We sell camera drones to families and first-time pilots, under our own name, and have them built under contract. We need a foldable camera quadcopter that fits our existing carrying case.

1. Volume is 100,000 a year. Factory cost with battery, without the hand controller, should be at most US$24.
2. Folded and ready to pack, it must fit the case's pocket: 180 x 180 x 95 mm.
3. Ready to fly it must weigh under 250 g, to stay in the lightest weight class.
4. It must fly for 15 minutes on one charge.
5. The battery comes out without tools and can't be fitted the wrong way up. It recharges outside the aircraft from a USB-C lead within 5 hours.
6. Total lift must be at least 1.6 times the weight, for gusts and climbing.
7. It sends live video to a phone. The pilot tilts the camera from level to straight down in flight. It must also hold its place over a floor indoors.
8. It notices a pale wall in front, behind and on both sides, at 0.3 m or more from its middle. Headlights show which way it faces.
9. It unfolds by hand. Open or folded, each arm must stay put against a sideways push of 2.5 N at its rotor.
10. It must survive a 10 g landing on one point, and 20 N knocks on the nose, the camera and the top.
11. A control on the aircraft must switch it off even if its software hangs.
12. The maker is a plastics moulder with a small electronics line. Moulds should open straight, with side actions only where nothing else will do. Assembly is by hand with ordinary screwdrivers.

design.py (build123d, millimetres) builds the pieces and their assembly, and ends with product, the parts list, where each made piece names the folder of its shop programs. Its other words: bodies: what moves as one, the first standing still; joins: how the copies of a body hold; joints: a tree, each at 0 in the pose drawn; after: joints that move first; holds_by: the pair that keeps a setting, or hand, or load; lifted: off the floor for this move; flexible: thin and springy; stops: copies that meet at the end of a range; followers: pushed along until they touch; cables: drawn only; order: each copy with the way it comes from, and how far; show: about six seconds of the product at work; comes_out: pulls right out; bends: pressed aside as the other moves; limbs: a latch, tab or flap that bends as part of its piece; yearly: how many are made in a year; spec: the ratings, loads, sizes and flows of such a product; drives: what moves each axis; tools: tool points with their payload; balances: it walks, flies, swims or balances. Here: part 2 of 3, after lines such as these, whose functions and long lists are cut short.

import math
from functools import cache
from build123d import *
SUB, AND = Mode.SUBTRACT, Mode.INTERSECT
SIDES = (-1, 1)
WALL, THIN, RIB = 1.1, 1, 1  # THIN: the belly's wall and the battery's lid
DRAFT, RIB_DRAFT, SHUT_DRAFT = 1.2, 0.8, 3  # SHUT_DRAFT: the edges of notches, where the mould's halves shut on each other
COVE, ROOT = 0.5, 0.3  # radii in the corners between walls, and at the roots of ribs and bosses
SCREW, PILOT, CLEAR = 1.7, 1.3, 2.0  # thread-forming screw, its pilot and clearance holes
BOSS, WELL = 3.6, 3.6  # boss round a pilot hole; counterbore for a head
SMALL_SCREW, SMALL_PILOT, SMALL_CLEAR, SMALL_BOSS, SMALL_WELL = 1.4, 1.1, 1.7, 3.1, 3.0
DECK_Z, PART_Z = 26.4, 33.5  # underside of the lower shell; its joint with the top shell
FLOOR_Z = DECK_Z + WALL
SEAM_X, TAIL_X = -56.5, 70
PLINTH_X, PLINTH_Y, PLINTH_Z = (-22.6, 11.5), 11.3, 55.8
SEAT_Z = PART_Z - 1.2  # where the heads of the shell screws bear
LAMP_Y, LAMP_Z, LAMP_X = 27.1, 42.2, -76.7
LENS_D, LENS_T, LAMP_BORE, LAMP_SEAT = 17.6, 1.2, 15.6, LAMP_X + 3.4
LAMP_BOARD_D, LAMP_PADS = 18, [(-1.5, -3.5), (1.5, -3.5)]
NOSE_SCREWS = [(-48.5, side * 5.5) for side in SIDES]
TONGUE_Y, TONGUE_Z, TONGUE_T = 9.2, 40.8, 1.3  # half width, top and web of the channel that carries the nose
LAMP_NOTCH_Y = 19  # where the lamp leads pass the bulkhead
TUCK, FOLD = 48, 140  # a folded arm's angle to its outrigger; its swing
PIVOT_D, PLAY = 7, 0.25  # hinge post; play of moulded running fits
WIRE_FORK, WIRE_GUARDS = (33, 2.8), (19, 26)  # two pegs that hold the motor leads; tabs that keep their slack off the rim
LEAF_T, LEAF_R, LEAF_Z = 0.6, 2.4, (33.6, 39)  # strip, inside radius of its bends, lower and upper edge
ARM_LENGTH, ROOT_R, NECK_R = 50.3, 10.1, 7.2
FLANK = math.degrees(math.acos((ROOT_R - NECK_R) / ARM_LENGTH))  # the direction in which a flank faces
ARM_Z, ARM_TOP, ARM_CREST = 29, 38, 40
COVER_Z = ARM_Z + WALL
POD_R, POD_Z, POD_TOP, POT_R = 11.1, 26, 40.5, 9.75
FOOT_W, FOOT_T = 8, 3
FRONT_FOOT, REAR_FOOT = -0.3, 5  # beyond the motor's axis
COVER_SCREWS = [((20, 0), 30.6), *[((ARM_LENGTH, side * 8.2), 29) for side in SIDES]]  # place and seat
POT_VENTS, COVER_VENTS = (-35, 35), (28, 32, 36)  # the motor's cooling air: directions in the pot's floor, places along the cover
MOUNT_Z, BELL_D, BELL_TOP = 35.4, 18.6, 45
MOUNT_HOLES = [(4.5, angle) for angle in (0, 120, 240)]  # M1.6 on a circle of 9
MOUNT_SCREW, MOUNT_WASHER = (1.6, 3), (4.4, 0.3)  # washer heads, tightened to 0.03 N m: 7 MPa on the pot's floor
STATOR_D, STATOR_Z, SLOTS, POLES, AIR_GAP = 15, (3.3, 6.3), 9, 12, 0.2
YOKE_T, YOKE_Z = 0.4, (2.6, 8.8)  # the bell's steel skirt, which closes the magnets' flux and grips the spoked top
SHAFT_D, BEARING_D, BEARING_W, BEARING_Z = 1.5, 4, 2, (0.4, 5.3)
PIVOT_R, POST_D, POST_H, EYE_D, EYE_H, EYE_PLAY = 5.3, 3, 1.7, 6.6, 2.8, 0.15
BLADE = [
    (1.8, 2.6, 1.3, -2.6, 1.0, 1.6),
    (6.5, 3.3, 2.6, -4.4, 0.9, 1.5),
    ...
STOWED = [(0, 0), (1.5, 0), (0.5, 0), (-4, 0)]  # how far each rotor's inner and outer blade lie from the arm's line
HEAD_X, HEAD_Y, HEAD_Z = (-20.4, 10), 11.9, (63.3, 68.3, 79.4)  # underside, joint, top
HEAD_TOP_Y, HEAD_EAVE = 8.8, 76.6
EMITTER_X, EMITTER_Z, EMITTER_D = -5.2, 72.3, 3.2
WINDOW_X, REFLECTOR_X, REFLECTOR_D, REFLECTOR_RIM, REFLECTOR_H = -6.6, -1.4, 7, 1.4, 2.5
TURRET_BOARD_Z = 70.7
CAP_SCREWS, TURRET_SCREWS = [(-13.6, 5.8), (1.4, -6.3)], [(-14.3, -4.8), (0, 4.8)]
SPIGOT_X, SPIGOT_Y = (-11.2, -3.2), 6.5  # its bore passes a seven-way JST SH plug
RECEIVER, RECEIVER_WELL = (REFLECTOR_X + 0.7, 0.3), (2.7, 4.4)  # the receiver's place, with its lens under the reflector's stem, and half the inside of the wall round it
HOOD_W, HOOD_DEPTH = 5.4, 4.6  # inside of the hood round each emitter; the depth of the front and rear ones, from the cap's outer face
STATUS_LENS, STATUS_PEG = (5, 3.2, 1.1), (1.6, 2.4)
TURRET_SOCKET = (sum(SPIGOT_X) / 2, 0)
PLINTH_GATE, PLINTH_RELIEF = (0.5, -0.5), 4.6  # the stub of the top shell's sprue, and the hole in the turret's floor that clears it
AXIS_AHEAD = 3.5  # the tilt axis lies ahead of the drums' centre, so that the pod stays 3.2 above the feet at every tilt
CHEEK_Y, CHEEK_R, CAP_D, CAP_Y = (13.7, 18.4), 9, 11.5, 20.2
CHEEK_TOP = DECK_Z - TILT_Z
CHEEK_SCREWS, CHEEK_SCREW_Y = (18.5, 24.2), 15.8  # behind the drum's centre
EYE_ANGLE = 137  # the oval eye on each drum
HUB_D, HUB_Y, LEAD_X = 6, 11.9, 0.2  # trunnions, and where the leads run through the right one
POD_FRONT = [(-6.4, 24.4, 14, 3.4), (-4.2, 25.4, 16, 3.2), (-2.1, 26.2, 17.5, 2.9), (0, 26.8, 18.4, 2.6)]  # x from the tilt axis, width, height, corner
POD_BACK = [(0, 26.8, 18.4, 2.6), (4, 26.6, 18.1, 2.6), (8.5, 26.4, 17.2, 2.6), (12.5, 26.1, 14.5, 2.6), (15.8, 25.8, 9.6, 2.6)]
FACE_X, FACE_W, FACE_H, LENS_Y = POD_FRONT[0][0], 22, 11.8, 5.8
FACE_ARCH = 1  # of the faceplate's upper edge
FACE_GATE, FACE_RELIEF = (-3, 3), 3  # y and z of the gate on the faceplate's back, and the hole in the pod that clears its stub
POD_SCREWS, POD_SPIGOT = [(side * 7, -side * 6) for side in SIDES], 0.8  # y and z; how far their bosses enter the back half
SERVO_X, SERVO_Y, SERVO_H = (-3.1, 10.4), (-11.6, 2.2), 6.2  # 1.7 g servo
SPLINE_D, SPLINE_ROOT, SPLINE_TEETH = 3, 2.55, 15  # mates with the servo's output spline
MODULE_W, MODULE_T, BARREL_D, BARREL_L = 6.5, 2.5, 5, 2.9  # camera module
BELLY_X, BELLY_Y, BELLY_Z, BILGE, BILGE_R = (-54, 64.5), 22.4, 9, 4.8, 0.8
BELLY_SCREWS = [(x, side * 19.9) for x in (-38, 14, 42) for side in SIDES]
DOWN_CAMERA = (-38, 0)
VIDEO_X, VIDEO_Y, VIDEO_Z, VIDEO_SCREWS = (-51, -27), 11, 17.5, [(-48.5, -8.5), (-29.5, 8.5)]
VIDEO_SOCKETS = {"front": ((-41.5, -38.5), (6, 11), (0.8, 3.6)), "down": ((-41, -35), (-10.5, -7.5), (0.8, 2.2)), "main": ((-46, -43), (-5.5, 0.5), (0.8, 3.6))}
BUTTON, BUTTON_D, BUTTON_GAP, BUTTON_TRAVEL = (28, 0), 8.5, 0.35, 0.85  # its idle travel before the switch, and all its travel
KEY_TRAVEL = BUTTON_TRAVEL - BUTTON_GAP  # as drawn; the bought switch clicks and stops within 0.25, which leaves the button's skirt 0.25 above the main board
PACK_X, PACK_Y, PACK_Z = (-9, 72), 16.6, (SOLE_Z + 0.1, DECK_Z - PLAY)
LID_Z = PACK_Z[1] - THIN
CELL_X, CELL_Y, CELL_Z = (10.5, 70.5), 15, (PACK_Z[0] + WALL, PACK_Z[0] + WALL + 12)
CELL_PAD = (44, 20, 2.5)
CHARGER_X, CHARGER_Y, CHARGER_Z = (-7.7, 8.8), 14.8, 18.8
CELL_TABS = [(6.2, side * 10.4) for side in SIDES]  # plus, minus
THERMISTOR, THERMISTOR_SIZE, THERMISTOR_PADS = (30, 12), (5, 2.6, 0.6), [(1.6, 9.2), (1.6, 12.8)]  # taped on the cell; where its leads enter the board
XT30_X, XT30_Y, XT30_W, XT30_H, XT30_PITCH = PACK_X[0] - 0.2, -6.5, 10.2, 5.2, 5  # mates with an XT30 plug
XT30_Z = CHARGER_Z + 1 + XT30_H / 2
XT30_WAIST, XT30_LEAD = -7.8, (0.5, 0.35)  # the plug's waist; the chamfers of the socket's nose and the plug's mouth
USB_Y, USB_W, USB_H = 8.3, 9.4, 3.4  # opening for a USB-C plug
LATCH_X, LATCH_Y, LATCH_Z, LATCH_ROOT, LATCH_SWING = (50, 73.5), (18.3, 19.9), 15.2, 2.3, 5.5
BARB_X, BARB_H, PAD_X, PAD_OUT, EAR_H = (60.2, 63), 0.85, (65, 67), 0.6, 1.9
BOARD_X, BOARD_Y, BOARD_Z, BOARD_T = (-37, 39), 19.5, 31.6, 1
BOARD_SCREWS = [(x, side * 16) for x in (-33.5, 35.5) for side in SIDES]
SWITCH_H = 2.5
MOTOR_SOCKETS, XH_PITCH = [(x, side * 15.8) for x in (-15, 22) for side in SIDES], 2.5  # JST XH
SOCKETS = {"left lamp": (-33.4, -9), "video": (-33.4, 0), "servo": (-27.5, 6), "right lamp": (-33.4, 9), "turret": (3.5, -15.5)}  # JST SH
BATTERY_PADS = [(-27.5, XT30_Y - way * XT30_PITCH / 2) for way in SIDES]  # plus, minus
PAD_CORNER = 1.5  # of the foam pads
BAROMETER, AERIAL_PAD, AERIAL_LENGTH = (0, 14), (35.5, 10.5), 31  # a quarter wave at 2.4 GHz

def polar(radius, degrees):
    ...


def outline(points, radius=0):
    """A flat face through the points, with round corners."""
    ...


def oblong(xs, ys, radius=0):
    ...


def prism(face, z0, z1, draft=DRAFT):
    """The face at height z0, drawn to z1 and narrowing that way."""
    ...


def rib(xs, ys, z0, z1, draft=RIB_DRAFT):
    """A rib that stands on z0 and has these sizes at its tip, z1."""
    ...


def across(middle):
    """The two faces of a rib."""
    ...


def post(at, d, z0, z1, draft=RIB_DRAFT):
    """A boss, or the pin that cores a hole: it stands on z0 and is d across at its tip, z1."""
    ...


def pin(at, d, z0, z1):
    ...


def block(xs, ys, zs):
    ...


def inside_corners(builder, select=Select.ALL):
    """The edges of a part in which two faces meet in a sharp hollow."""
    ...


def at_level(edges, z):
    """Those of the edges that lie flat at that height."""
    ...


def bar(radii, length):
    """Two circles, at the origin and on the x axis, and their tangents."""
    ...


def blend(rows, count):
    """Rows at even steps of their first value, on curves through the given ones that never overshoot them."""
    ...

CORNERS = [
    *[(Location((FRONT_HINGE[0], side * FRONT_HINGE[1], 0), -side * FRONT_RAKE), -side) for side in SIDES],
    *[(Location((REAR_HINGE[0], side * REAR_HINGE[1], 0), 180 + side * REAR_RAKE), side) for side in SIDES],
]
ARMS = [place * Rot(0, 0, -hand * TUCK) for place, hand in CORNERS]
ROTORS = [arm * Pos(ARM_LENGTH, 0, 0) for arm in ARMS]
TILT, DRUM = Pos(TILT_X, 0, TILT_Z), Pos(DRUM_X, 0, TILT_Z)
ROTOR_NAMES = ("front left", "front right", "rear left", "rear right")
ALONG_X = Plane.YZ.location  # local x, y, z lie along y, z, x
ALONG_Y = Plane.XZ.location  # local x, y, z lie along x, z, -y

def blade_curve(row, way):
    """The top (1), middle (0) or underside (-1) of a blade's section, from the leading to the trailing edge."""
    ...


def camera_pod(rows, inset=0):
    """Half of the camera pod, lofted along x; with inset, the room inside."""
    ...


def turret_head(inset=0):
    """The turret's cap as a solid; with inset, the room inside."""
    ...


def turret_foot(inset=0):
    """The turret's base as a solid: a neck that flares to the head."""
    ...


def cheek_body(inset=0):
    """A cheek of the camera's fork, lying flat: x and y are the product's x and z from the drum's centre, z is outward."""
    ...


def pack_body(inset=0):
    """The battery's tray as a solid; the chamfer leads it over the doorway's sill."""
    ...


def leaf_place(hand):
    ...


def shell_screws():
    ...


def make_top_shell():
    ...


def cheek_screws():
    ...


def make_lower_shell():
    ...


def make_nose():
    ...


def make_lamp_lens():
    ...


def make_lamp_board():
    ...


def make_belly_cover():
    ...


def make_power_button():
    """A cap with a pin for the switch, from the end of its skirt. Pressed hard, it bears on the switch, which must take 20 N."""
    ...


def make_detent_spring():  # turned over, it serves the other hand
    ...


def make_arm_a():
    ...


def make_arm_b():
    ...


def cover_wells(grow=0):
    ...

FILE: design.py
def cover_dish(inset=0):
    """The bottom of the motor pod."""
    with BuildPart() as dish:
        add(prism(Pos(ARM_LENGTH, 0) * Face(Wire.make_circle(POD_R - inset)), COVER_Z, POD_Z + inset, RIB_DRAFT))
        if inset < WALL:
            chamfer(dish.edges().sort_by(Axis.Z)[0], 0.6 - 0.4 * inset)
    return dish.part


def make_cover(foot):
    x, half = ARM_LENGTH + foot + FOOT_T / 2, FOOT_W / 2
    bosses = [post(at, WELL + 1.7, POD_Z + 0.7 if at[1] else ARM_Z + 0.5, seat + WALL) for at, seat in COVER_SCREWS]  # round the screws' wells
    with BuildPart() as ribs:  # they spread the foot's load to the rim of the dish
        add([rib((ARM_LENGTH - POD_R, ARM_LENGTH + POD_R), (side * (half - WALL), side * half), POD_Z, COVER_Z - 0.5) for side in SIDES])
        add(rib((x - 1.2, x), (-half + 0.5, half - 0.5), POD_Z, COVER_Z - 0.5))
        add(cover_dish(WALL / 2), mode=AND)
    with BuildPart() as rails:  # they locate the cover in the arm, and run on into the dish to carry a landing across its rim
        add([Rot(0, 0, side * (FLANK - 90)) * rib((8, ARM_LENGTH - 5), (side * (ROOT_R - WALL - 1.2), side * (ROOT_R - WALL - 0.2)), POD_Z, COVER_Z + 3) for side in SIDES])
        add(cover_dish(WALL / 2) + block((0, ARM_LENGTH), (-ROOT_R, ROOT_R), (COVER_Z - 0.3, ARM_TOP)), mode=AND)
    with BuildPart() as cover:
        add(prism(bar((ROOT_R, NECK_R), ARM_LENGTH), COVER_Z, ARM_Z, 8))
        add(cover_dish())
        add(cover_dish(WALL) - bosses[1:], mode=SUB)
        fillet(inside_corners(cover, Select.LAST), COVE)
        add(ribs.part)
        fillet(inside_corners(cover, Select.LAST), ROOT)
        add(rails.part)
        fillet(at_level(inside_corners(cover, Select.LAST), COVER_Z).sort_by(lambda edge: abs(edge.center().Y))[:2], ROOT)  # on the inner side; the arm's wall stands on the outer
        # The foot, a channel that is open toward the hinge
        add([rib((x - 1.2, x), (-half, half), POD_Z + 0.5, 0), *[rib((x - FOOT_T, x - 0.5), (side * (half - RIB), side * half), POD_Z + 0.5, 0) for side in SIDES]])
        fillet(inside_corners(cover, Select.LAST), COVE)
        # Inside: screw wells, the hole for the hinge post, vents
        add(bosses[0])
        fillet(inside_corners(cover, Select.LAST), ROOT)
        add([*cover_wells(), *[pin(at, CLEAR, POD_Z, ARM_TOP) for at, _ in COVER_SCREWS]], mode=SUB)
        with Locations(Plane((0, 0, ARM_Z), z_dir=(0, 0, -1))):
            CounterSinkHole(PIVOT_D / 2 + PLAY, PIVOT_D / 2 + 0.6, 2, 90)
        with BuildSketch(Plane.XY.offset(ARM_Z)):
            with Locations(*[(x, side * 2.4) for x in COVER_VENTS for side in SIDES]):
                SlotOverall(2.8, 2, rotation=90)
        extrude(amount=WALL, mode=SUB)
        with BuildSketch(Plane.XY.offset(POD_Z)):
            with Locations((ARM_LENGTH - 7.6, 0), (ARM_LENGTH - 4.6, 0)):
                SlotOverall(4.4, 1.8, rotation=90)
        extrude(amount=WALL, mode=SUB)
    return cover.part


def make_front_cover():
    return make_cover(FRONT_FOOT)


def make_rear_cover():
    return make_cover(REAR_FOOT)


def make_blade_a():
    sections = []
    for row in blend(BLADE, 26):
        top, under = blade_curve(row, 1), blade_curve(row, -1)
        sections.append(Wire([top, Edge.make_line(top @ 1, under @ 1), under, Edge.make_line(under @ 0, top @ 0)]))
    with BuildPart() as blade:
        add(Solid.make_loft(sections))
        add(pin((0, 0), EYE_D, 0.03, EYE_H))
        with Locations((0, 0, EYE_H)):
            CounterBoreHole((POST_D + EYE_PLAY) / 2, 2.2, EYE_H - POST_H + EYE_PLAY - 0.03, 3)
    return blade.part


def make_blade_b():
    with BuildPart() as blade:
        add(make_blade_a().mirror(Plane.XZ))
    return blade.part


# The bought motor, part by part

def make_motor_base():
    with BuildPart() as base:
        add([pin((0, 0), 12.6, 0, 2), pin((0, 0), BEARING_D + 1, 0, BEARING_Z[1] + BEARING_W)])
        add([pin((0, 0), BEARING_D - 0.6, 0, 8), pin((0, 0), BEARING_D, 0, BEARING_Z[0] + BEARING_W), pin((0, 0), BEARING_D, BEARING_Z[1], 8)], mode=SUB)
        with BuildSketch():
            with Locations(*[polar(*hole) for hole in MOUNT_HOLES]):
                Circle(0.8)
            with PolarLocations(4.4, 3, 60):
                SlotOverall(3.8, 1.8, rotation=90)
        extrude(amount=2, mode=SUB)
    return base.part


@cache
def make_motor_stator():
    with BuildPart() as stator:
        with BuildSketch(Plane.XY.offset(STATOR_Z[0])):
            Circle(STATOR_D / 2)
            Circle(STATOR_D / 2 - 0.6, mode=SUB)
            with PolarLocations(STATOR_D / 2, SLOTS, 180 / SLOTS):
                Rectangle(2, 1.2, mode=SUB)
            with PolarLocations(5, SLOTS):
                Rectangle(4.2, 1.2)
            Circle(3.4)
            Circle((BEARING_D + 1) / 2, mode=SUB)
        extrude(amount=STATOR_Z[1] - STATOR_Z[0])
    return stator.part


def make_motor_winding():
    middle = sum(STATOR_Z) / 2
    with BuildPart() as winding:
        add([Rot(0, 0, 360 * k / SLOTS) * ALONG_X * prism(oblong((-1.3, 1.3), (middle - 2.4, middle + 2.4), 0.8), 3.8, 6.7, 0) for k in range(SLOTS)])
        add(pin((0, 0), 8.6, middle - 2.2, middle - 1.7) - pin((0, 0), 7, 0, middle))  # the links from coil to coil
        add(make_motor_stator(), mode=SUB)
    return winding.part


def make_motor_bearing():
    with BuildPart() as bearing:
        add(pin((0, 0), BEARING_D, 0, BEARING_W))
        add(pin((0, 0), SHAFT_D, 0, BEARING_W), mode=SUB)
        add([pin((0, 0), 3.4, z, z + 0.15) - pin((0, 0), 2.2, z, z + 0.15) for z in (0, BEARING_W - 0.15)], mode=SUB)
    return bearing.part


def motor_yoke():
    return pin((0, 0), BELL_D, *YOKE_Z) - pin((0, 0), BELL_D - 2 * YOKE_T, *YOKE_Z)


def make_motor_bell():
    top = BELL_TOP - MOUNT_Z
    with BuildPart() as bell:
        with BuildSketch(Plane.XY.offset(top)):
            Circle(BELL_D / 2)
            Circle(BELL_D / 2 - 1.2, mode=SUB)
            Rectangle(BELL_D - 1, 1.7)
            Rectangle(3, BELL_D - 1)
            Circle(2.4)
        extrude(amount=-1.6)
        chamfer(bell.faces().sort_by(Axis.Z)[-1].outer_wire().edges(), 0.5)
        add(motor_yoke(), mode=SUB)
        add([pin((0, 0), 2.1, BEARING_Z[1] + BEARING_W, top), pin((0, 0), 2.6, top, top + 0.6)])
        add([pin((0, side * PIVOT_R), POST_D, top, top + POST_H) for side in SIDES])
        add([pin((0, 0), SHAFT_D, 0, top + 1), *[pin((0, side * PIVOT_R), 2, 0, top + POST_H) for side in SIDES]], mode=SUB)
    return bell.part


def make_motor_magnets():
    bore = STATOR_D + 2 * AIR_GAP
    with BuildPart() as ring:
        with BuildSketch(Plane.XY.offset(STATOR_Z[0] - 0.4)):
            Circle(BELL_D / 2 - YOKE_T)
            Circle(bore / 2, mode=SUB)
            with PolarLocations(bore / 2, POLES):
                Rectangle(1.6, 0.7, mode=SUB)
        extrude(amount=STATOR_Z[1] - STATOR_Z[0] + 0.8)
        add(motor_yoke())
    return ring.part


def make_motor_shaft():
    with BuildPart() as shaft:
        add(pin((0, 0), SHAFT_D, -0.6, BELL_TOP - MOUNT_Z + 0.9))
        add(pin((0, 0), 3, 0.05, 0.35) - block((1, 2), (-0.4, 0.4), (0, 1)))  # its clip
    return shaft.part


# ---------------------------------------------------------------- turret

def turret_wells(grow=0):
    return [post(at, SMALL_WELL + 2 * grow, PLINTH_Z - 2, TURRET_BOARD_Z - 1.1 + grow) for at in CAP_SCREWS]


def make_turret_base():
    floor, (under, joint, _) = PLINTH_Z + WALL / 2, HEAD_Z
    with BuildPart() as tabs:
        add([rib(across(x), (side * (HEAD_Y - 2.9), side * (HEAD_Y - WALL - 0.25)), under, joint + 1.3) for x in (HEAD_X[0] + 3.2, HEAD_X[1] - 4) for side in SIDES])
        add(turret_foot(WALL / 2) + block(HEAD_X, (-HEAD_Y, HEAD_Y), (joint, joint + 2)), mode=AND)
    with BuildPart() as base:
        add(turret_foot())
        add(turret_foot(WALL), mode=SUB)
        # The spigot that passes the lead, the wells of the cap's screws, the bosses for the plinth's screws, the hole over its gate, tabs that locate the cap
        add(block(SPIGOT_X, (-SPIGOT_Y, SPIGOT_Y), (PLINTH_Z - 1.4, PLINTH_Z)))
        chamfer(base.faces().sort_by(Axis.Z)[0].edges(), 0.3)
        add(block((SPIGOT_X[0] + 1.2, SPIGOT_X[1] - 1.2), (1.2 - SPIGOT_Y, SPIGOT_Y - 1.2), (PLINTH_Z - 2, PLINTH_Z + 2)), mode=SUB)
        add([post(at, SMALL_WELL + 2, floor, TURRET_BOARD_Z) for at in CAP_SCREWS])
        add([*turret_wells(), *[pin(at, SMALL_CLEAR, PLINTH_Z, TURRET_BOARD_Z) for at in CAP_SCREWS]], mode=SUB)
        add([post(at, BOSS, floor, PLINTH_Z + 6.8) for at in TURRET_SCREWS])
        add([pin(at, PILOT, PLINTH_Z, PLINTH_Z + 5.7) for at in TURRET_SCREWS], mode=SUB)
        add(pin(PLINTH_GATE, PLINTH_RELIEF, PLINTH_Z, PLINTH_Z + WALL), mode=SUB)
        add(tabs.part)
    return base.part


def emitter_places():
    """Where the four emitters look out of the cap, x outward: rear, right, front, left."""
    return [Location((EMITTER_X, 0, 0), turn) * Pos(reach, 0) for turn, reach in ((0, HEAD_X[1] - EMITTER_X), (90, HEAD_Y), (180, EMITTER_X - HEAD_X[0]), (270, HEAD_Y))]


def emitter_holes():
    return [place * ALONG_X * post((0, EMITTER_Z), EMITTER_D, 25, -1.6) for place in emitter_places()]


def light_walls():
    """A hood round each emitter and a well round the receiver. They stand on the board with the screws' bosses, and only an echo reaches the receiver."""
    roof, board, half, (x, y) = HEAD_Z[2] - 0.3, TURRET_BOARD_Z + 0.8, HOOD_W / 2, RECEIVER_WELL
    room = lambda xs, ys, grow: prism(oblong((xs[0] - grow, xs[1] + grow), (ys[0] - grow, ys[1] + grow), grow), board, roof, -0.5 if grow else 0.5)
    hoods = list(zip(emitter_places(), (HOOD_DEPTH, HEAD_Y - y - WALL) * 2))  # the back walls of the side ones run on into the well's
    rooms = lambda grow: [*[place * room((-depth, 1), (-half, half), grow) for place, depth in hoods], Pos(RECEIVER[0], 0) * room((-x, x), (-y, y), grow)]
    with BuildPart() as walls:
        add(rooms(WALL))
        add(post(CAP_SCREWS[0], SMALL_BOSS, roof, board))
        add(prism(Pos(CAP_SCREWS[1]) * Rot(0, 0, 90) * bar((SMALL_BOSS / 2, SMALL_BOSS / 2), 3), board, roof, -RIB_DRAFT))  # joined to the well
        add(rooms(0), mode=SUB)
        add(turret_head(WALL / 2), mode=AND)
    return walls.part


def make_turret_cap():
    _, joint, top = HEAD_Z
    with BuildPart() as cap:
        add(turret_head())
        add([rib((EMITTER_X - 6.1, EMITTER_X + 6.1), (side * (HEAD_Y - 1), side * (HEAD_Y + 0.45)), joint, HEAD_EAVE - 0.9, DRAFT) for side in SIDES])
        add(turret_head(WALL), mode=SUB)
        fillet(inside_corners(cap, Select.LAST), COVE)
        add(light_walls())
        fillet(inside_corners(cap, Select.LAST), ROOT)
        add(emitter_holes(), mode=SUB)
        # The recess and the hole for the status lens, and the reflector's hole
        add(block((WINDOW_X - 4.4, WINDOW_X + 4.4), (-3.5, 3.5), (top - WALL - 0.3, top - 0.5)))
        add(block((WINDOW_X - 3.5, WINDOW_X + 3.5), (-2.6, 2.6), (top - 0.3, top)), mode=SUB)
        add(Pos(WINDOW_X, 0) * block(*[(-size / 2 - 0.04, size / 2 + 0.04) for size in STATUS_PEG], (top - 2, top)), mode=SUB)
        add([pin(at, SMALL_PILOT, TURRET_BOARD_Z, top - 1.4) for at in CAP_SCREWS], mode=SUB)
        add(pin((REFLECTOR_X, 0), 1.85, top - 2, top), mode=SUB)
    return cap.part


def make_status_lens():
    with BuildPart() as lens:
        with BuildSketch():
            RectangleRounded(*STATUS_LENS[:2], 0.5)
        extrude(amount=STATUS_LENS[2])
        chamfer(lens.faces().sort_by(Axis.Z)[-1].edges(), 0.2)
        add(block(*[(-size / 2, size / 2) for size in STATUS_PEG], (-2, 0)))  # its peg, which brings the light up
        chamfer(lens.faces().sort_by(Axis.Z)[0].edges(), 0.3)
    return lens.part


def make_reflector():
    """Black to the eye and clear to infrared: what enters the rim is turned down the stem by the conical dimple."""
    rim, dimple = REFLECTOR_D / 2, REFLECTOR_H - REFLECTOR_RIM
    with BuildPart() as cone:
        with BuildSketch(Plane.XZ):
            Polygon((0, -2.4), (0.7, -2.4), (0.9, -2.2), (0.9, 0), (1.3, 0), (1.3, 0.7), (rim, REFLECTOR_RIM), (rim, 2), (1.9, 2.2), (1.6, REFLECTOR_H),
                    (dimple, REFLECTOR_H), (0, REFLECTOR_RIM), align=None)
        revolve(axis=Axis.Z)
    return cone.part


def make_turret_board():
    with BuildPart() as board:
        with BuildSketch():
            add(oblong((HEAD_X[0] + 1.5, HEAD_X[1] - 1.5), (1.6 - HEAD_Y, HEAD_Y - 1.6), 1))
            with Locations(*CAP_SCREWS):
                Circle(SMALL_CLEAR / 2, mode=SUB)
        extrude(amount=0.8)
    return board.part


# ---------------------------------------------------------------- camera: the pod about its tilt axis, the cheeks about their drums

def trunnion_bores():
    return [ALONG_Y * pin((0, 0), HUB_D + PLAY, side * (HUB_Y - 0.2), side * 15) for side in SIDES]


def face_plan(grow=0):
    """The faceplate's outline, with its arched upper edge."""
    w, h, cut = FACE_W / 2 + grow, FACE_H / 2 + grow, 2.2
    brow = h + 0.2 - FACE_ARCH
    lower = [(-w + 1.4, brow), (-w, h - cut), (-w, cut - h), (cut - w, -h), (w - cut, -h), (w, cut - h), (w, h - cut), (w - 1.4, brow)]
    face = Face(Wire([*Wire.make_polygon(lower, close=False).edges(), Edge.make_three_point_arc(lower[-1], (0, brow + FACE_ARCH), lower[0])]))
    return face.fillet_2d(1, face.vertices())


def make_pod_front():
    wall = FACE_X + 0.6 + WALL
    with BuildPart() as bosses:
        add([ALONG_X * post(at, SMALL_BOSS + 0.2, wall - 0.3, 0) for at in POD_SCREWS])
        add(camera_pod(POD_FRONT, WALL / 2), mode=AND)
    with BuildPart() as pod:
        add(camera_pod(POD_FRONT))
        add(camera_pod(POD_FRONT, WALL) - block((FACE_X, wall), (-15, 15), (-10, 10)), mode=SUB)
        add([*trunnion_bores(), ALONG_X * prism(face_plan(0.05), FACE_X, FACE_X + 0.6, 0)], mode=SUB)
        # Inside: the camera's collar and the corner that clocks its holder, screw bosses whose ends locate the back half, the rib that holds the servo back
        add(ALONG_X * pin((LENS_Y, 0), BARREL_D + 2.1, wall - 0.3, FACE_X + 0.6 + BARREL_L))
        flat = MODULE_W / 2 + 0.05
        add([ALONG_X * Pos(LENS_Y, 0) * rib(*sizes, wall - 0.3, -1.2) for sizes in (((flat, flat + RIB), (0.5 - flat, flat + RIB)), ((0.5 - flat, flat + RIB), (flat, flat + RIB)))])
        add([ALONG_X * pin((LENS_Y, 0), BARREL_D + 0.1, FACE_X, 0), ALONG_X * pin(FACE_GATE, FACE_RELIEF, FACE_X, wall)], mode=SUB)
        add(bosses.part)
        add([ALONG_X * post(at, SMALL_BOSS - 0.15, 0, POD_SPIGOT, 5) for at in POD_SCREWS])
        add([ALONG_X * pin(at, SMALL_PILOT, -4.7, POD_SPIGOT) for at in POD_SCREWS], mode=SUB)
        add(ALONG_X * rib((-10, -1), across(0), wall - 0.3, SERVO_X[0] - 0.05))
    return pod.part


def pod_wells(grow=0):
    """The counterbores of the pod's screws, opened where they near the skin."""
    half, tail = SMALL_WELL / 2 + grow, POD_BACK[-1][0] + 2
    return [ALONG_X * (post((y, z), 2 * half, tail, POD_SPIGOT + WALL - grow) + rib((y - half - 0.1, y + half + 0.1), (z, 2 * z), tail, 7.5 - grow)) for y, z in POD_SCREWS]


def make_pod_back():
    tail, seat = POD_BACK[-1][0] + 1, SERVO_X[1] + 0.05
    with BuildPart() as inside:  # Screw wells, and the ribs that cradle the servo
        add([ALONG_X * post(at, SMALL_WELL + 2.4, tail, 0) for at in POD_SCREWS])
        add([ALONG_X * rib(across(y), (-10, 10), tail, tip) for y, tip in ((-7, seat), (-1.2, 0.5), (SERVO_Y[1] + 0.7, 6))])
        add(ALONG_X * rib((-3, 0), (-SERVO_H / 2 - 0.01, SERVO_H / 2 + 0.01), 0, seat), mode=SUB)
        add(camera_pod(POD_BACK, WALL / 2), mode=AND)
    with BuildPart() as pod:
        add(camera_pod(POD_BACK))
        add(camera_pod(POD_BACK, WALL), mode=SUB)
        fillet(inside_corners(pod), COVE)
        add(inside.part)
        fillet(inside_corners(pod, Select.NEW), ROOT)
        add(trunnion_bores(), mode=SUB)
        add([*pod_wells(), *[ALONG_X * pin(at, SMALL_CLEAR, 0, POD_SPIGOT + 2) for at in POD_SCREWS]], mode=SUB)
        add([ALONG_X * post(at, SMALL_BOSS - 0.1, 0, POD_SPIGOT, 5) for at in POD_SCREWS], mode=SUB)
    return pod.part


def make_faceplate():
    with BuildPart() as plate:
        extrude(face_plan(), amount=1.1, dir=(0, 0, 1))
        chamfer(plate.faces().sort_by(Axis.Z)[-1].edges(), 0.4)
        with Locations((-LENS_Y, 0, 1.1)):
            CounterSinkHole(1.7, 2.4, 2, 100)
    return plate.part


def spline(grow=0):
    """The section of the servo's output shaft."""
    return outline([polar((SPLINE_ROOT if k % 2 else SPLINE_D) / 2 + grow, 180 * k / SPLINE_TEETH) for k in range(2 * SPLINE_TEETH)])


def cheek_eye(grow, inside, outside):
    """The oval eye on the drum, between two radii; its walls are upright for the mould's slide."""
    plan = Pos(polar(CHEEK_R, EYE_ANGLE)[0] - 0.5, sum(CHEEK_Y) / 2 - 0.3) * bar((0.8 + grow, 0.8 + grow), 1.3)
    return (ALONG_Y * prism(plan, 0, -40, 0) & pin((0, 0), 2 * outside, *CHEEK_Y)) - pin((0, 0), 2 * inside, *CHEEK_Y)


def cheek_pilots(length=0):
    return [ALONG_Y * pin((x, CHEEK_SCREW_Y), PILOT, -CHEEK_TOP - length, 5.7 - CHEEK_TOP) for x in CHEEK_SCREWS]


def cheek_place(side):
    """Stands a flat cheek up on that side; the right one is then mirrored."""
    return lambda solid: ALONG_Y * solid if side < 0 else (ALONG_Y * solid).mirror(Plane.XZ)


def make_cheek(side):
    (inner, outer), axis = CHEEK_Y, Pos(-AXIS_AHEAD, 0)
    within = lambda solid, inset: axis * solid & (cheek_body(inset) + axis * pin((0, 0), HUB_D + 1, HUB_Y - 1, inner + 0.5))
    with BuildPart() as cheek:
        add(cheek_body())
        add(cheek_eye(0.55, CHEEK_R - 0.8, CHEEK_R + 0.2))
        add([cheek_body(WALL), cheek_eye(0, CHEEK_R - 0.35, CHEEK_R + 1)], mode=SUB)
        # Inside: bosses for the screws from the deck, and the trunnion
        add([rib((x - 1.7, x + 1.7), (CHEEK_TOP - 6.6, CHEEK_TOP - 0.5), outer - 1, inner) for x in CHEEK_SCREWS])
        add(cheek_pilots(), mode=SUB)
        add(within(post((0, 0), HUB_D - 0.05, CAP_Y, HUB_Y), WALL / 2))
        chamfer(cheek.faces().sort_by(Axis.Z)[0].edges(), 0.3)
        if side < 0:  # a splined socket for the servo's shaft, with a lead-in, cored beyond it
            add([axis * prism(spline(0.02), HUB_Y, HUB_Y + 3.3, 0), axis * post((0, 0), SPLINE_ROOT - 0.2, HUB_Y, outer), axis * post((0, 0), SPLINE_ROOT - 0.2, HUB_Y, HUB_Y + 0.6, 45)], mode=SUB)
        else:  # a way for the leads
            add(within(post((0, 0), HUB_D - 2.1, HUB_Y, CAP_Y) + rib((0, HUB_D / 2 + 0.2), (-1.2, 1.2), HUB_Y, CAP_Y), WALL), mode=SUB)
    with BuildPart() as upright:
        add(cheek_place(side)(cheek.part))
    return upright.part


def make_left_cheek():
    return make_cheek(-1)


def make_right_cheek():
    return make_cheek(1)


def make_servo_case():  # bought
    with BuildPart() as case:
        add(block(SERVO_X, (SERVO_Y[0] + 1.6, SERVO_Y[1]), (-SERVO_H / 2, SERVO_H / 2)))
        add(ALONG_Y * prism(bar((SERVO_H / 2 - 0.1, 2), 4.5), -SERVO_Y[0] - 1.6, -SERVO_Y[0], 0))
        add(ALONG_Y * pin((0, 0), SPLINE_D + 0.1, -SERVO_Y[0] - 3, -SERVO_Y[0]), mode=SUB)
    return case.part


def make_servo_shaft():  # bought
    with BuildPart() as shaft:
        add([ALONG_Y * pin((0, 0), SPLINE_D, -SERVO_Y[0] - 2.95, HUB_Y - 0.05), ALONG_Y * prism(spline(), HUB_Y - 0.05, HUB_Y + 3, 0)])
    return shaft.part


def make_camera_module():  # bought; it looks along z from the front of its holder
    half = MODULE_W / 2
    with BuildPart() as module:
        add([block((-half, half), (-half, half), (-MODULE_T, 0)), pin((0, 0), BARREL_D, 0, BARREL_L)])
        with Locations((0, 0, BARREL_L)):
            CounterSinkHole(0.9, 1.6, 0.8, 120)
    return module.part


def make_video_module():  # bought
    with BuildPart() as module:
        with BuildSketch():
            add(oblong(VIDEO_X, (-VIDEO_Y, VIDEO_Y), 1))
            with Locations(*VIDEO_SCREWS):
                Circle(SMALL_CLEAR / 2, mode=SUB)
        extrude(amount=0.8)
        add(block((-40, -29), (-6, 4.5), (0.8, 2.6)))  # screening can
        add([block(*socket) for socket in VIDEO_SOCKETS.values()])
    return module.part


# ---------------------------------------------------------------- battery and boards

def pack_notches():
    """Openings for the XT30 socket and the USB-C socket."""
    xs, top = (PACK_X[0] - 1, PACK_X[0] + 1.3), CHARGER_Z + 1
    return [rib(xs, (y - w / 2, y + w / 2), LID_Z + 1, top - 0.05, SHUT_DRAFT) for y, w in ((XT30_Y, XT30_W + 0.2), (USB_Y, USB_W))]


def charger_vents():
    with BuildSketch() as vents:
        with Locations((sum(CHARGER_X) / 2, 0)), GridLocations(3.2, 12, 4, 2):
            SlotOverall(9, 1.4, rotation=90)
    return vents.sketch


def latch_plan(side):
    """A latch seen from above: its root, the tapered arm with the barb, the finger pad and the ear."""
    (root, tip), (inner, outer), pad = LATCH_X, LATCH_Y, LATCH_Y[1] + PAD_OUT
    outside = [(root - 2, PACK_Y - 0.7), (root - 2, outer - 0.8), (root - 1.2, outer), (BARB_X[0], outer), (BARB_X[1] - 0.7, outer + BARB_H), (BARB_X[1], outer + BARB_H), (BARB_X[1], outer),
               (PAD_X[0], outer), (PAD_X[1], pad), (tip - 1.9, pad), (tip - 1.5, pad + EAR_H), (tip, pad + EAR_H)]
    inside = [(tip, inner + PAD_OUT), (PAD_X[1] + 0.2, inner + PAD_OUT), (PAD_X[0] + 0.2, inner), (BARB_X[1], inner), (root + 0.3, outer - LATCH_ROOT),
              (root, outer - LATCH_ROOT - 0.3), (root, PACK_Y - 0.7)]
    return outline([(x, side * y) for x, y in outside + inside])


def make_battery_tray():
    bottom = PACK_Z[0]
    floor = bottom + WALL / 2
    with BuildPart() as tray:
        add(pack_body())
        add(pack_body(WALL), mode=SUB)
        fillet(inside_corners(tray), COVE)
        # Ledges under the board, and the fence that keeps the plug's push off the cell
        for side in SIDES:
            add([rib(across(x), (side * (CHARGER_Y - 1), side * (PACK_Y - 0.7)), floor + 0.2, CHARGER_Z) for x in (CHARGER_X[0] + 2, CHARGER_X[1] - 3)])
        add(rib((CHARGER_X[1] + 0.2, CELL_X[0] - 0.3), (0.7 - PACK_Y, PACK_Y - 0.7), floor + 0.2, CHARGER_Z + 2))
        fillet(inside_corners(tray), ROOT)
        add([prism(latch_plan(side), LID_Z, LATCH_Z, RIB_DRAFT) for side in SIDES])
        add(pack_notches(), mode=SUB)
        extrude(Pos(0, 0, bottom) * charger_vents(), amount=WALL, mode=SUB)
    return tray.part


def make_battery_lid():
    with BuildPart() as lid:
        with BuildSketch(Plane.XY.offset(LID_Z)):
            add(oblong(PACK_X, (-PACK_Y, PACK_Y), 1.6))
        extrude(amount=THIN)
        chamfer(lid.faces().sort_by(Axis.Z)[-1].edges(), 0.4)
        extrude(Pos(0, 0, LID_Z) * charger_vents(), amount=THIN, mode=SUB)
        # Lips that locate it for gluing, ribs that hold the board down, and the tab over the USB-C socket
        for side in SIDES:
            add(block((CELL_X[0], PACK_X[1] - 2), (side * (PACK_Y - 2.1), side * (PACK_Y - WALL - 0.08)), (LID_Z - 1.2, LID_Z)))
            add(rib(across(CHARGER_X[1] - 3), (side * (CHARGER_Y - 1), side * (CHARGER_Y + 0.5)), LID_Z, CHARGER_Z + 1.03))
        add(block((PACK_X[1] - 2.1, PACK_X[1] - WALL - 0.08), (-12, 12), (LID_Z - 1.2, LID_Z)))
        add(block((PACK_X[0] + 0.05, PACK_X[0] + 1), (USB_Y - USB_W / 2 + 0.05, USB_Y + USB_W / 2 - 0.05), (CHARGER_Z + 1 + USB_H, LID_Z)))
    return lid.part


def make_cell():  # bought
    with BuildPart() as cell:
        add(block(CELL_X, (-CELL_Y, CELL_Y), CELL_Z))
        fillet(cell.edges(), 1.5)
    return cell.part


def make_cell_pad():
    with BuildPart() as pad:
        with BuildSketch():
            RectangleRounded(*CELL_PAD[:2], PAD_CORNER)
        extrude(amount=CELL_PAD[2])
    return pad.part


def make_thermistor():  # bought
    with BuildPart() as film:
        with BuildSketch():
            RectangleRounded(*THERMISTOR_SIZE[:2], 0.5)
        extrude(amount=THERMISTOR_SIZE[2])
    return film.part


def make_charge_board():
    with BuildPart() as board:
        with BuildSketch():
            add(oblong(CHARGER_X, (-CHARGER_Y, CHARGER_Y), 1))
        extrude(amount=1)
    return board.part


def xt30(grow, start, end):
    """The keyed section of an XT30 connector, along x. The chamfered side, toward -y, is the minus pole."""
    w, h = XT30_W / 2 + grow, XT30_H / 2 + grow
    return ALONG_X * prism(outline([(w, -h), (w, h), (1.2 - w, h), (-w, h - 1.2), (-w, 1.2 - h), (1.2 - w, -h)]), start, end, 0)


def make_battery_socket():  # bought; from the face that the plug meets, without its solder legs
    with BuildPart() as socket:
        add([xt30(0, 0, 7.5), xt30(-0.8, -5.2, 0)])
        chamfer(socket.faces().sort_by(Axis.X)[0].edges(), XT30_LEAD[0])
        add([ALONG_X * pin((way * XT30_PITCH / 2, 0), 2, -5.2, 0) for way in SIDES], mode=SUB)
    return socket.part

def make_battery_plug():  # bought
    with BuildPart() as plug:
        add(xt30(0, -10.5, 0))
        add([xt30(-0.75, -5.4, 0), *[block((XT30_WAIST - 0.6, XT30_WAIST + 0.6), (way * (XT30_W / 2 - 0.7), way * 6), (-3, 3)) for way in SIDES]], mode=SUB)
        chamfer(plug.faces().sort_by(Axis.X)[-1].inner_wires()[0].edges(), XT30_LEAD[1])
        add([ALONG_X * pin((way * XT30_PITCH / 2, 0), 1.95, -12.5, -0.8) for way in SIDES])
    return plug.part


def make_main_board():
    with BuildPart() as board:
        with BuildSketch():
            add(oblong(BOARD_X, (-BOARD_Y, BOARD_Y), 2))
            with Locations(*BOARD_SCREWS):
                Circle(CLEAR / 2, mode=SUB)
        extrude(amount=BOARD_T)
    return board.part


def make_aerial():  # bought; its foot goes on through a plated hole
    rise = 3
    with BuildPart() as aerial:
        with BuildLine():
            FilletPolyline((0, 0, 0), (0, 0, rise), (AERIAL_LENGTH - rise, 0, rise), radius=2)
        with BuildSketch():
            Circle(0.45)
        sweep()
    return aerial.part


def make_barometer_foam():
    with BuildPart() as foam:
        with BuildSketch():
            RectangleRounded(7, 7, PAD_CORNER)
        extrude(amount=4)
    return foam.part


def make_switch_body():  # bought; drawn upside down, from the face that is soldered
    with BuildPart() as body:
        add(block((-2.1, 2.1), (-1.6, 1.6), (-1.7, 0)))
        add(pin((0, 0), 2.3, -1.7, -0.6), mode=SUB)
    return body.part


def make_switch_key():  # bought
    with BuildPart() as key:
        add(pin((0, 0), 2.2, -SWITCH_H, -0.6 - KEY_TRAVEL))
    return key.part


def make_screw(d, length, head, height, point):
    """A cross-recessed pan-head screw, from the face that bears."""
    with BuildPart() as screw:
        with BuildSketch(Plane.XZ):
            Polygon((0, -length), (d / 2 - point[0], -length), (d / 2, point[1] - length), (d / 2, 0), (head / 2, 0), (head / 2, 0.55 * height), (0.35 * head, height), (0, height), align=None)
        revolve(axis=Axis.Z)
        with BuildSketch(Plane.XY.offset(height)):
            Rectangle(0.55 * head, 0.13 * head)
            Rectangle(0.13 * head, 0.55 * head)
        extrude(amount=-0.6 * height, mode=SUB)
    return screw.part


@cache
def tapping_screw(d, length):
    return make_screw(d, length, 1.9 * d, 0.83 * d, (0.4 * d, 0.8 * d))


def machine_screw(d, length):
    return make_screw(d, length, 2 * d, 0.8 * d, (0.12 * d, 0.12 * d))


def make_motor_screw():  # bought
    with BuildPart() as screw:
        add([machine_screw(*MOUNT_SCREW), pin((0, 0), MOUNT_WASHER[0], 0, MOUNT_WASHER[1])])
    return screw.part


# ---------------------------------------------------------------- assembly

FROM_BELOW = Rot(180, 0, 0)
FROM_BEHIND = Rot(0, 90, 0)
FORWARD = Plane((0, 0, 0), x_dir=(0, -1, 0), z_dir=(-1, 0, 0)).location
HANDS = [hand for _, hand in CORNERS]
MOTORS = [rotor * Pos(0, 0, MOUNT_Z) for rotor in ROTORS]
# Each rotor's inner blade, then its outer one: the rotor, the side of its post, its place
BLADES = [(k, side, ROTORS[k] * Location((0, side * PIVOT_R, BELL_TOP), angle)) for k in range(4) for side, angle in zip((HANDS[k], -HANDS[k]), STOWED[k])]
XT30 = Pos(XT30_X, XT30_Y, XT30_Z)
SWITCH = Pos(*BUTTON, BOARD_Z + BOARD_T) * FROM_BELOW


def of_hand(hand, places):
    return [place for place, h in zip(places, HANDS) if h == hand]


if __name__ == "__main__":
    lens, lamp_board, camera = make_lamp_lens(), make_lamp_board(), make_camera_module()
    arm_a, arm_b, front_cover, rear_cover = make_arm_a(), make_arm_b(), make_front_cover(), make_rear_cover()
    detent, blade_a, blade_b = make_detent_spring(), make_blade_a(), make_blade_b()
    base, stator, winding, bearing = make_motor_base(), make_motor_stator(), make_motor_winding(), make_motor_bearing()
    bell, magnets, shaft = make_motor_bell(), make_motor_magnets(), make_motor_shaft()
    motor_screw, blade_screw = make_motor_screw(), machine_screw(2, 3)
    long_screw, short_screw = tapping_screw(SCREW, 6), tapping_screw(SCREW, 5)
    small_screw, small_short_screw = tapping_screw(SMALL_SCREW, 6), tapping_screw(SMALL_SCREW, 5)
    assembly = Compound(children=[
        Location() * make_lower_shell(),  # Lower shell-1
        Location() * make_top_shell(),  # Top shell-1
        Location() * make_belly_cover(),  # Belly cover-1
        Location() * make_nose(),  # Nose-1
        *[Pos(LAMP_X + LENS_T, side * LAMP_Y, LAMP_Z) * FORWARD * lens for side in SIDES],  # Lamp lens
        *[Pos(LAMP_SEAT + 0.8, side * LAMP_Y, LAMP_Z) * FORWARD * lamp_board for side in SIDES],  # Lamp board
        *[Pos(p.X, p.Y, SEAT_Z) * FROM_BELOW * long_screw for p in shell_screws()],  # Shell screw
        *[Pos(*at, TONGUE_Z - TONGUE_T) * FROM_BELOW * long_screw for at in NOSE_SCREWS],  # Nose screw
        *[Pos(*at, DECK_Z - WALL) * FROM_BELOW * short_screw for at in BELLY_SCREWS],  # Belly screw
        *[arm * arm_a for arm in of_hand(1, ARMS)],  # Arm A
        *[arm * arm_b for arm in of_hand(-1, ARMS)],  # Arm B
        *[arm * front_cover for arm in ARMS[:2]],  # Front arm cover
        *[arm * rear_cover for arm in ARMS[2:]],  # Rear arm cover
        *[arm * Pos(*at, seat) * FROM_BELOW * short_screw for arm in ARMS for at, seat in COVER_SCREWS],  # Cover screw
        *[place * leaf_place(hand) * Pos(0, 0, sum(LEAF_Z) / 2) * Rot(90 - 90 * hand, 0, 0) * detent for place, hand in CORNERS],  # Detent spring
        *[motor * base for motor in MOTORS],  # Motor base
        *[motor * Rot(0, 0, 180) * stator for motor in MOTORS],  # Motor stator
        *[motor * Rot(0, 0, 180) * winding for motor in MOTORS],  # Motor winding
        *[motor * Pos(0, 0, z) * bearing for motor in MOTORS for z in BEARING_Z],  # Motor bearing
        *[motor * bell for motor in MOTORS],  # Motor bell
        *[motor * magnets for motor in MOTORS],  # Motor magnets
        *[motor * shaft for motor in MOTORS],  # Motor shaft
        *[motor * Pos(*polar(*hole), -WALL) * FROM_BELOW * motor_screw for motor in MOTORS for hole in MOUNT_HOLES],  # Motor screw
        *[place * blade_a for k, _, place in BLADES if HANDS[k] == 1],  # Blade A
        *[place * blade_b for k, _, place in BLADES if HANDS[k] == -1],  # Blade B
        *[place * Pos(0, 0, POST_H) * blade_screw for _, _, place in BLADES],  # Blade screw
        Location() * make_turret_base(),  # Turret base-1
        Location() * make_turret_cap(),  # Turret cap-1
        Pos(REFLECTOR_X, 0, HEAD_Z[2]) * make_reflector(),  # Turret reflector-1
        Pos(WINDOW_X, 0, HEAD_Z[2] - 0.3) * make_status_lens(),  # Status lens-1
        Pos(0, 0, TURRET_BOARD_Z) * make_turret_board(),  # Turret board-1
        *[Pos(*at, TURRET_BOARD_Z - 1.1) * FROM_BELOW * small_screw for at in CAP_SCREWS],  # Turret cap screw
        *[Pos(*at, PLINTH_Z - WALL) * FROM_BELOW * long_screw for at in TURRET_SCREWS],  # Turret screw
        DRUM * make_left_cheek(),  # Left cheek-1
        DRUM * make_right_cheek(),  # Right cheek-1
        *[Pos(*at, FLOOR_Z) * long_screw for at in cheek_screws()],  # Cheek screw
        TILT * make_pod_front(),  # Camera pod front-1
        TILT * make_pod_back(),  # Camera pod back-1
        TILT * Pos(FACE_X + 0.6, 0, 0) * FORWARD * make_faceplate(),  # Camera faceplate-1
        *[TILT * Pos(POD_SPIGOT + WALL, *at) * FROM_BEHIND * small_screw for at in POD_SCREWS],  # Pod screw
        TILT * make_servo_case(),  # Tilt servo-1
        TILT * make_servo_shaft(),  # Tilt servo shaft-1
        TILT * Pos(FACE_X + 0.6 + BARREL_L, LENS_Y, 0) * FORWARD * camera,  # Camera module-1
        Pos(*DOWN_CAMERA, BELLY_Z + 0.5 + BARREL_L) * FROM_BELOW * camera,  # Camera module-2
        Pos(0, 0, VIDEO_Z) * make_video_module(),  # Video module-1
        *[Pos(*at, VIDEO_Z + 0.8) * small_short_screw for at in VIDEO_SCREWS],  # Video screw
        Pos(0, 0, BOARD_Z) * make_main_board(),  # Main board-1
        *[Pos(*at, BOARD_Z + BOARD_T) * short_screw for at in BOARD_SCREWS],  # Board screw
        Pos(*BAROMETER, BOARD_Z + BOARD_T) * make_barometer_foam(),  # Barometer foam-1
        Pos(*AERIAL_PAD, BOARD_Z + BOARD_T) * make_aerial(),  # Aerial-1
        SWITCH * make_switch_body(),  # Power switch-1
        SWITCH * make_switch_key(),  # Power switch key-1
        Pos(*BUTTON, BOARD_Z + BOARD_T + BUTTON_TRAVEL) * make_power_button(),  # Power button-1
        XT30 * make_battery_plug(),  # Battery plug-1
        Location() * make_battery_tray(),  # Battery tray-1
        Location() * make_battery_lid(),  # Battery lid-1
        Location() * make_cell(),  # Cell-1
        Pos(sum(CELL_X) / 2, 0, LID_Z - CELL_PAD[2]) * make_cell_pad(),  # Cell pad-1
        Pos(*THERMISTOR, CELL_Z[1]) * make_thermistor(),  # Cell thermistor-1
        Pos(0, 0, CHARGER_Z) * make_charge_board(),  # Charge board-1
        XT30 * make_battery_socket(),  # Battery socket-1
    ])


# ---------------------------------------------------------------- product

UP, DOWN, AFT, FORE, LEFT, RIGHT = [0, 0, 1], [0, 0, -1], [1, 0, 0], [-1, 0, 0], [0, -1, 0], [0, 1, 0]
BLACK = "#1d1d20 plastic"
MOTOR = "1503 brushless outrunner motor 3.7 V 3000 rpm/V 3.5 A 0.25 ohm"
SERVO = "1.7 g micro servo 3.7 V with potentiometer"
ARM_COPIES = ["Arm A-1", "Arm B-1", "Arm B-2", "Arm A-2"]
COVER_COPIES = ["Front arm cover-1", "Front arm cover-2", "Rear arm cover-1", "Rear arm cover-2"]
DETENT_COPIES = [f"Detent spring-{k + 1}" for k in range(4)]
BLADE_COPIES = [f"Blade {name[4]}-{2 * int(name[-1]) - 1 + n}" for name in ARM_COPIES for n in (0, 1)]
ARM_NAMES = [f"{name} arm" for name in ROTOR_NAMES]
SPIN_NAMES = [f"{name} rotor" for name in ROTOR_NAMES]
BLADE_NAMES = [f"{name} {which} blade" for name in ROTOR_NAMES for which in ("inner", "outer")]
FLUNG = [90 + side * angle for (_, side, _), angle in zip(BLADES, [a for pair in STOWED for a in pair])]
OVERSWING = (139, 108)  # past straight out, until the inner blade meets its fellow and the outer one the bell
LATCHES = {"left battery latch": -1, "right battery latch": 1}
OPENED = [{ARM_NAMES[n]: FOLD for n in (k % 2, k)} for k in range(4)]  # a rear arm opens after the front one on its side


def copies(name, count, k=0):
    """The k-th set of count copies."""
    return [f"{name}-{k * count + n + 1}" for n in range(count)]


def spot(place, *point):
    return [round(v, 2) for v in (place * Pos(*point)).position]


def moulded(folder, material="ABS", finish=BLACK, **more):
    return {"folder": folder, "material": material, "finish": finish, **more}


def bought(name, material, finish, grams, **more):
    return {"bought": name, "material": material, "finish": finish, "grams": grams, **more}


def screw(name):
    return {"bought": name, "finish": "blackened steel"}


def tapped(d, pitch, at, z0, z1):
    return {"male": False, "d": d, "pitch": pitch, "from": [*at, z0], "to": [*at, z1]}


def put(names, way=None, travel=20):
    return {"put": [names] if isinstance(names, str) else names, **({"from": way, "travel": travel} if way else {})}


def fixed_motor(k):
    return [f"Motor {part}-{k + 1}" for part in ("base", "stator", "winding")] + copies("Motor bearing", 2, k)


def turning_motor(k):
    return [f"Motor {part}-{k + 1}" for part in ("bell", "magnets", "shaft")]


def via(body, point, heading, place=Location(), hand=1):
    """A point of a cable and its heading there, given in the coordinates of place and mirrored by hand."""
    point, heading = [Vector(x, hand * y, z) for x, y, z in (point, heading)]
    way = (place * Pos(heading)).position - place.position
    return [body, spot(place, *point), [round(v, 3) for v in way.normalized()]]


def lead(d, colour, *through):
    return {"d": d, "finish": f"{colour} rubber", "through": list(through)}


def ribbon(d, colours, *stretches):
    """Cores side by side. Each stretch is the way in which they spread, then points of the middle line."""
    def core(shift):
        return [[body, [round(p + shift * s, 2) for p, s in zip(point, spread)], heading] for spread, *points in stretches for body, point, heading in points]

    return [lead(d, colour, *core((n - (len(colours) - 1) / 2) * d)) for n, colour in enumerate(colours)]


def video_socket(name, *where):
    """A point on one of the video module's sockets; where runs from 0 to 1 across it in x, y and z."""
    return Vector([low + t * (high - low) for t, (low, high) in zip(where, VIDEO_SOCKETS[name])]) + (0, 0, VIDEO_Z)


def into_board(x, y, rise=7):
    """The last two points of a lead that comes down into a socket of the main board."""
    return [via("hull", (x, y, BOARD_Z + BOARD_T + z), DOWN) for z in (rise, 0)]


def motor_wire(k, n, colour):
    """Down through the motor's pot, along the arm, round the hinge, in a slack wave through the outrigger and its fork, and into its socket."""
    (corner, hand), (x, y), z = CORNERS[k], MOTOR_SOCKETS[k], COVER_Z + 1.5 + 0.9 * n
    inward = -math.copysign(1, x)
    in_arm = [((ARM_LENGTH - 6.95, n, MOUNT_Z + 2.9), DOWN), ((ARM_LENGTH - 7.1, n, MOUNT_Z - 0.6), DOWN), ((ARM_LENGTH - 10.3, n, COVER_Z + 1.5), FORE),
              ((20, 4.6, z), (-1, 0.15, 0)), ((-0.3, 5.7, z), FORE), ((-3, 8.4, z), RIGHT), ((-0.3, 11.1, z), AFT)]
    in_outrigger = [((15, 2.4, z), AFT), ((22.5, 8.4, z), AFT), ((WIRE_FORK[0] - 3, WIRE_FORK[1], z), AFT), ((*WIRE_FORK, z), AFT), ((38, 4.2, z + 1.6), (1, 0.7, 0.6))]
    return lead(0.8, colour, *[via(ARM_NAMES[k], *point, ARMS[k], hand) for point in in_arm], *[via("hull", *point, corner, hand) for point in in_outrigger],
                via("hull", (x - inward * 7, y, z + 12), (inward, 0, 0)), *into_board(x + inward * n * XH_PITCH, y))


def lamp_wire(side, pad, colour):
    (x, y), way = SOCKETS["left lamp" if side < 0 else "right lamp"], -math.copysign(0.5, pad[0])
    return lead(0.7, colour, via("hull", (LAMP_SEAT + 0.8, side * LAMP_Y - pad[0], LAMP_Z + pad[1]), AFT),
                via("hull", (SEAM_X, side * LAMP_NOTCH_Y + way, PART_Z + 3.4), (1, -0.3 * side, 0)), via("hull", (x - 5, y + side + way, 43), (1, -0.3 * side, 0)), *into_board(x, y + way, 6.3))


def through_trunnion(z, y):
    """From the pod along the tilt axis, out through the right trunnion's slot, and up the cheek."""
    return [via("camera", (LEAD_X, 9, z), RIGHT, TILT), via("hull", (3.4, 15.4, z), AFT, TILT), via("hull", (10.5, y, 3.6), (1, 0, 0.8), DRUM), via("hull", (17.5, y, 6), AFT, DRUM)]


# Supply rails
#   +BATT     the cell, through its 20 A fuse, its protection and the XT30: 3.7 V, 15 A at most; battery leads 18 AWG.
#             The protection has three transistors side by side in each direction, 4 milliohms in all: it opens at 37 A, and at 20 A when warm and at its limits
#   +3V3      AP2112K on the main board, started by the button and held on by the flight controller: 3.3 V, 0.25 A of 0.6
#   SWITCHED  +BATT through an AO3401A, on with +3V3: 3.7 V, 0.6 A of 4
#   VBUS      USB-C on the battery: 5 V, 0.6 A, to its charger only
# Loads, inputs and their cables
#   4 motors       +BATT, 3.5 A peak each (2.9 A rms a phase); an EFM8BB1 with a gate buffer and three 5 A half bridges each, sensing back-EMF;
#                  three PTFE wires 26 AWG with a JST XH plug. A rotor lifts 0.5 N with 0.0058 N m at 5,500 rpm (hover), and 0.93 N with 0.011 N m at 7,500 rpm (3.6 V)
#   tilt servo     SWITCHED, 0.15 A; a pulse from the flight controller, its own potentiometer; three wires to a JST SH socket
#   2 headlights   SWITCHED, 0.06 A each; low-side AO3400A; two wires each to a JST SH socket
#   video module   SWITCHED, 0.27 A, and the serial line that brings the optical flow; four wires; each camera's own lead plugs into a socket on top of it
#   turret         +3V3; four emitters of 0.1 A, fired in turn by the flight controller through a transistor each, and the receiver on an input; a ribbon of seven wires
#   gyroscope, barometer, radio   +3V3, on the main board; the radio has a wire aerial of 31 mm
#   thermistor     on the cell; two wires to the charger's TEMP input
#   button         on the main board, 0.1 mA. Held for two seconds it pulls the regulator's enable pin down through a timer of its own, whatever the
#                  flight controller does: +3V3 drops, and the gate resistors turn all twelve half bridges off
# There are no brakes and no encoders.
# The leads end in keyed JST plugs, and those of the lamps and the turret have 30 mm to spare so that the top shell lifts; neither is drawn
cables = [
    *[motor_wire(k, n, colour) for k in range(4) for n, colour in zip((-1, 0, 1), ("black", "red", "white"))],
    *[lead(1.7, colour, via("hull", (XT30_X - 12.5, y, XT30_Z), FORE), via("hull", (x, y, XT30_Z + 5.8), UP), via("hull", (x, y, BOARD_Z), UP))
      for (x, y), colour in zip(BATTERY_PADS, ("red", "black"))],
    *[lead(0.8, "silver", via("battery", (CELL_X[0], y, CHARGER_Z + 3.8), FORE), via("battery", (x, y, CHARGER_Z + 1), DOWN)) for x, y in CELL_TABS],
    # The thermistor's leads, along the cell and down to the charge board
    *[lead(0.4, "black", via("battery", (THERMISTOR[0] - THERMISTOR_SIZE[0] / 2, THERMISTOR[1] + way * 0.5, CELL_Z[1] + 0.3), FORE),
           via("battery", (CELL_X[0] - 1, THERMISTOR[1] + way * 0.5, CELL_Z[1] + 0.3), FORE), via("battery", (*pad, CHARGER_Z + 1), DOWN)) for way, pad in zip(SIDES, THERMISTOR_PADS)],
    # Headlights
    *[lamp_wire(side, pad, colour) for side in SIDES for pad, colour in zip(LAMP_PADS, ("red", "black"))],
    # Tilt servo
    *ribbon(0.45, ("red", "brown", "orange"),
            (UP, via("camera", (LEAD_X, SERVO_Y[1], 0.5), RIGHT, TILT), *through_trunnion(0.5, 14.5)),
            (FORE, via("hull", (-47.5, 9.5, 23), (0.5, -0.9, 0.6))),
            (RIGHT, via("hull", (-42.5, 5, 30), UP), via("hull", (-34.5, 5.5, 44), AFT), *into_board(*SOCKETS["servo"], 5))),
    # Front camera: its lead comes up through the deck's window, and is plugged in from there once the belly is shut
    lead(0.9, "black", via("camera", (LEAD_X - 0.15, LENS_Y, -0.7), RIGHT, TILT), *through_trunnion(-0.7, 15.8), via("hull", (-47.8, 12.3, 20.6), (0.4, -0.9, 0.5)),
         via("hull", (-46.8, 9.9, 25.5), UP), via("hull", (-46.8, 9.9, 30), UP), via("hull", (-43.4, 9.2, 33.4), AFT), via("hull", (-40, 8.5, 30), DOWN),
         via("hull", video_socket("front", 0.5, 0.5, 1), DOWN)),
    # Downward camera: round the edge of the video module, and plugged in while the belly is open
    lead(0.3, "amber", via("hull", (DOWN_CAMERA[0], -MODULE_W / 2, BELLY_Z + 5), LEFT), via("hull", (DOWN_CAMERA[0], -VIDEO_Y - 1, BELLY_Z + 5), LEFT),
         via("hull", (DOWN_CAMERA[0], -VIDEO_Y - 3.5, VIDEO_Z - 1), UP), via("hull", video_socket("down", 0.5, 0, 0.5), RIGHT)),
    # The video module's own lead
    *ribbon(0.6, ("red", "black", "yellow", "green"),
            (RIGHT, via("hull", video_socket("main", 0.5, 0.5, 1), UP), via("hull", (-42, 0, 38), UP), via("hull", (-37.7, 0, 42.5), AFT), *into_board(*SOCKETS["video"], 5.5))),
    # Turret
    *ribbon(0.6, ("red", "black", "yellow", *["grey"] * 4),
            (RIGHT, via("hull", (*TURRET_SOCKET, TURRET_BOARD_Z), DOWN), via("hull", (*TURRET_SOCKET, PLINTH_Z - 2), DOWN)),
            ((0.8, 0.6, 0), via("hull", (-2, -7.5, 46), (0.55, -0.8, -0.3))),
            (AFT, *into_board(*SOCKETS["turret"], 5.5))),
]

product = {
    "name": "Folding camera quadcopter",
    "yearly": 100000,
    "pieces": {
        "Top shell": moulded("top_shell"),
        "Lower shell": moulded("lower_shell"),
        "Belly cover": moulded("belly_cover"),
        "Nose": moulded("nose"),
        "Lamp lens": moulded("lamp_lens", "PC", "#f4f4f4 plastic"),
        "Power button": moulded("power_button"),
        "Arm A": moulded("arm_a"),
        "Arm B": moulded("arm_b"),
        "Front arm cover": moulded("front_arm_cover"),
        "Rear arm cover": moulded("rear_arm_cover"),
        "Blade A": moulded("blade_a", "PP", "#252528 plastic"),
        "Blade B": moulded("blade_b", "PP", "#252528 plastic"),
        "Turret base": moulded("turret_base"),
        "Turret cap": moulded("turret_cap"),
        "Turret reflector": moulded("turret_reflector", "PC", "black plastic"),
        "Status lens": moulded("status_lens", "PC", "#3a3d42 plastic"),
        "Left cheek": moulded("left_cheek"),
        "Right cheek": moulded("right_cheek"),
        "Camera pod front": moulded("camera_pod_front"),
        "Camera pod back": moulded("camera_pod_back"),
        "Camera faceplate": moulded("camera_faceplate", "PC", "#2c2c30 plastic"),
        "Battery tray": moulded("battery_tray"),
        "Battery lid": moulded("battery_lid"),
        "Detent spring": {"folder": "detent_spring", "material": "stainless spring steel 301", "finish": "stainless steel", "flexible": True},
        "Cell pad": {"folder": "cell_pad", "material": "foam", "finish": "dark grey foam"},
        "Barometer foam": {"folder": "barometer_foam", "material": "foam", "finish": "dark grey foam"},
        "Main board": {"folder": "main_board", "material": "FR4"},
        "Turret board": {"folder": "turret_board", "material": "FR4"},
        "Lamp board": {"folder": "lamp_board", "material": "FR4"},
        "Charge board": {"folder": "charge_board", "material": "FR4"},
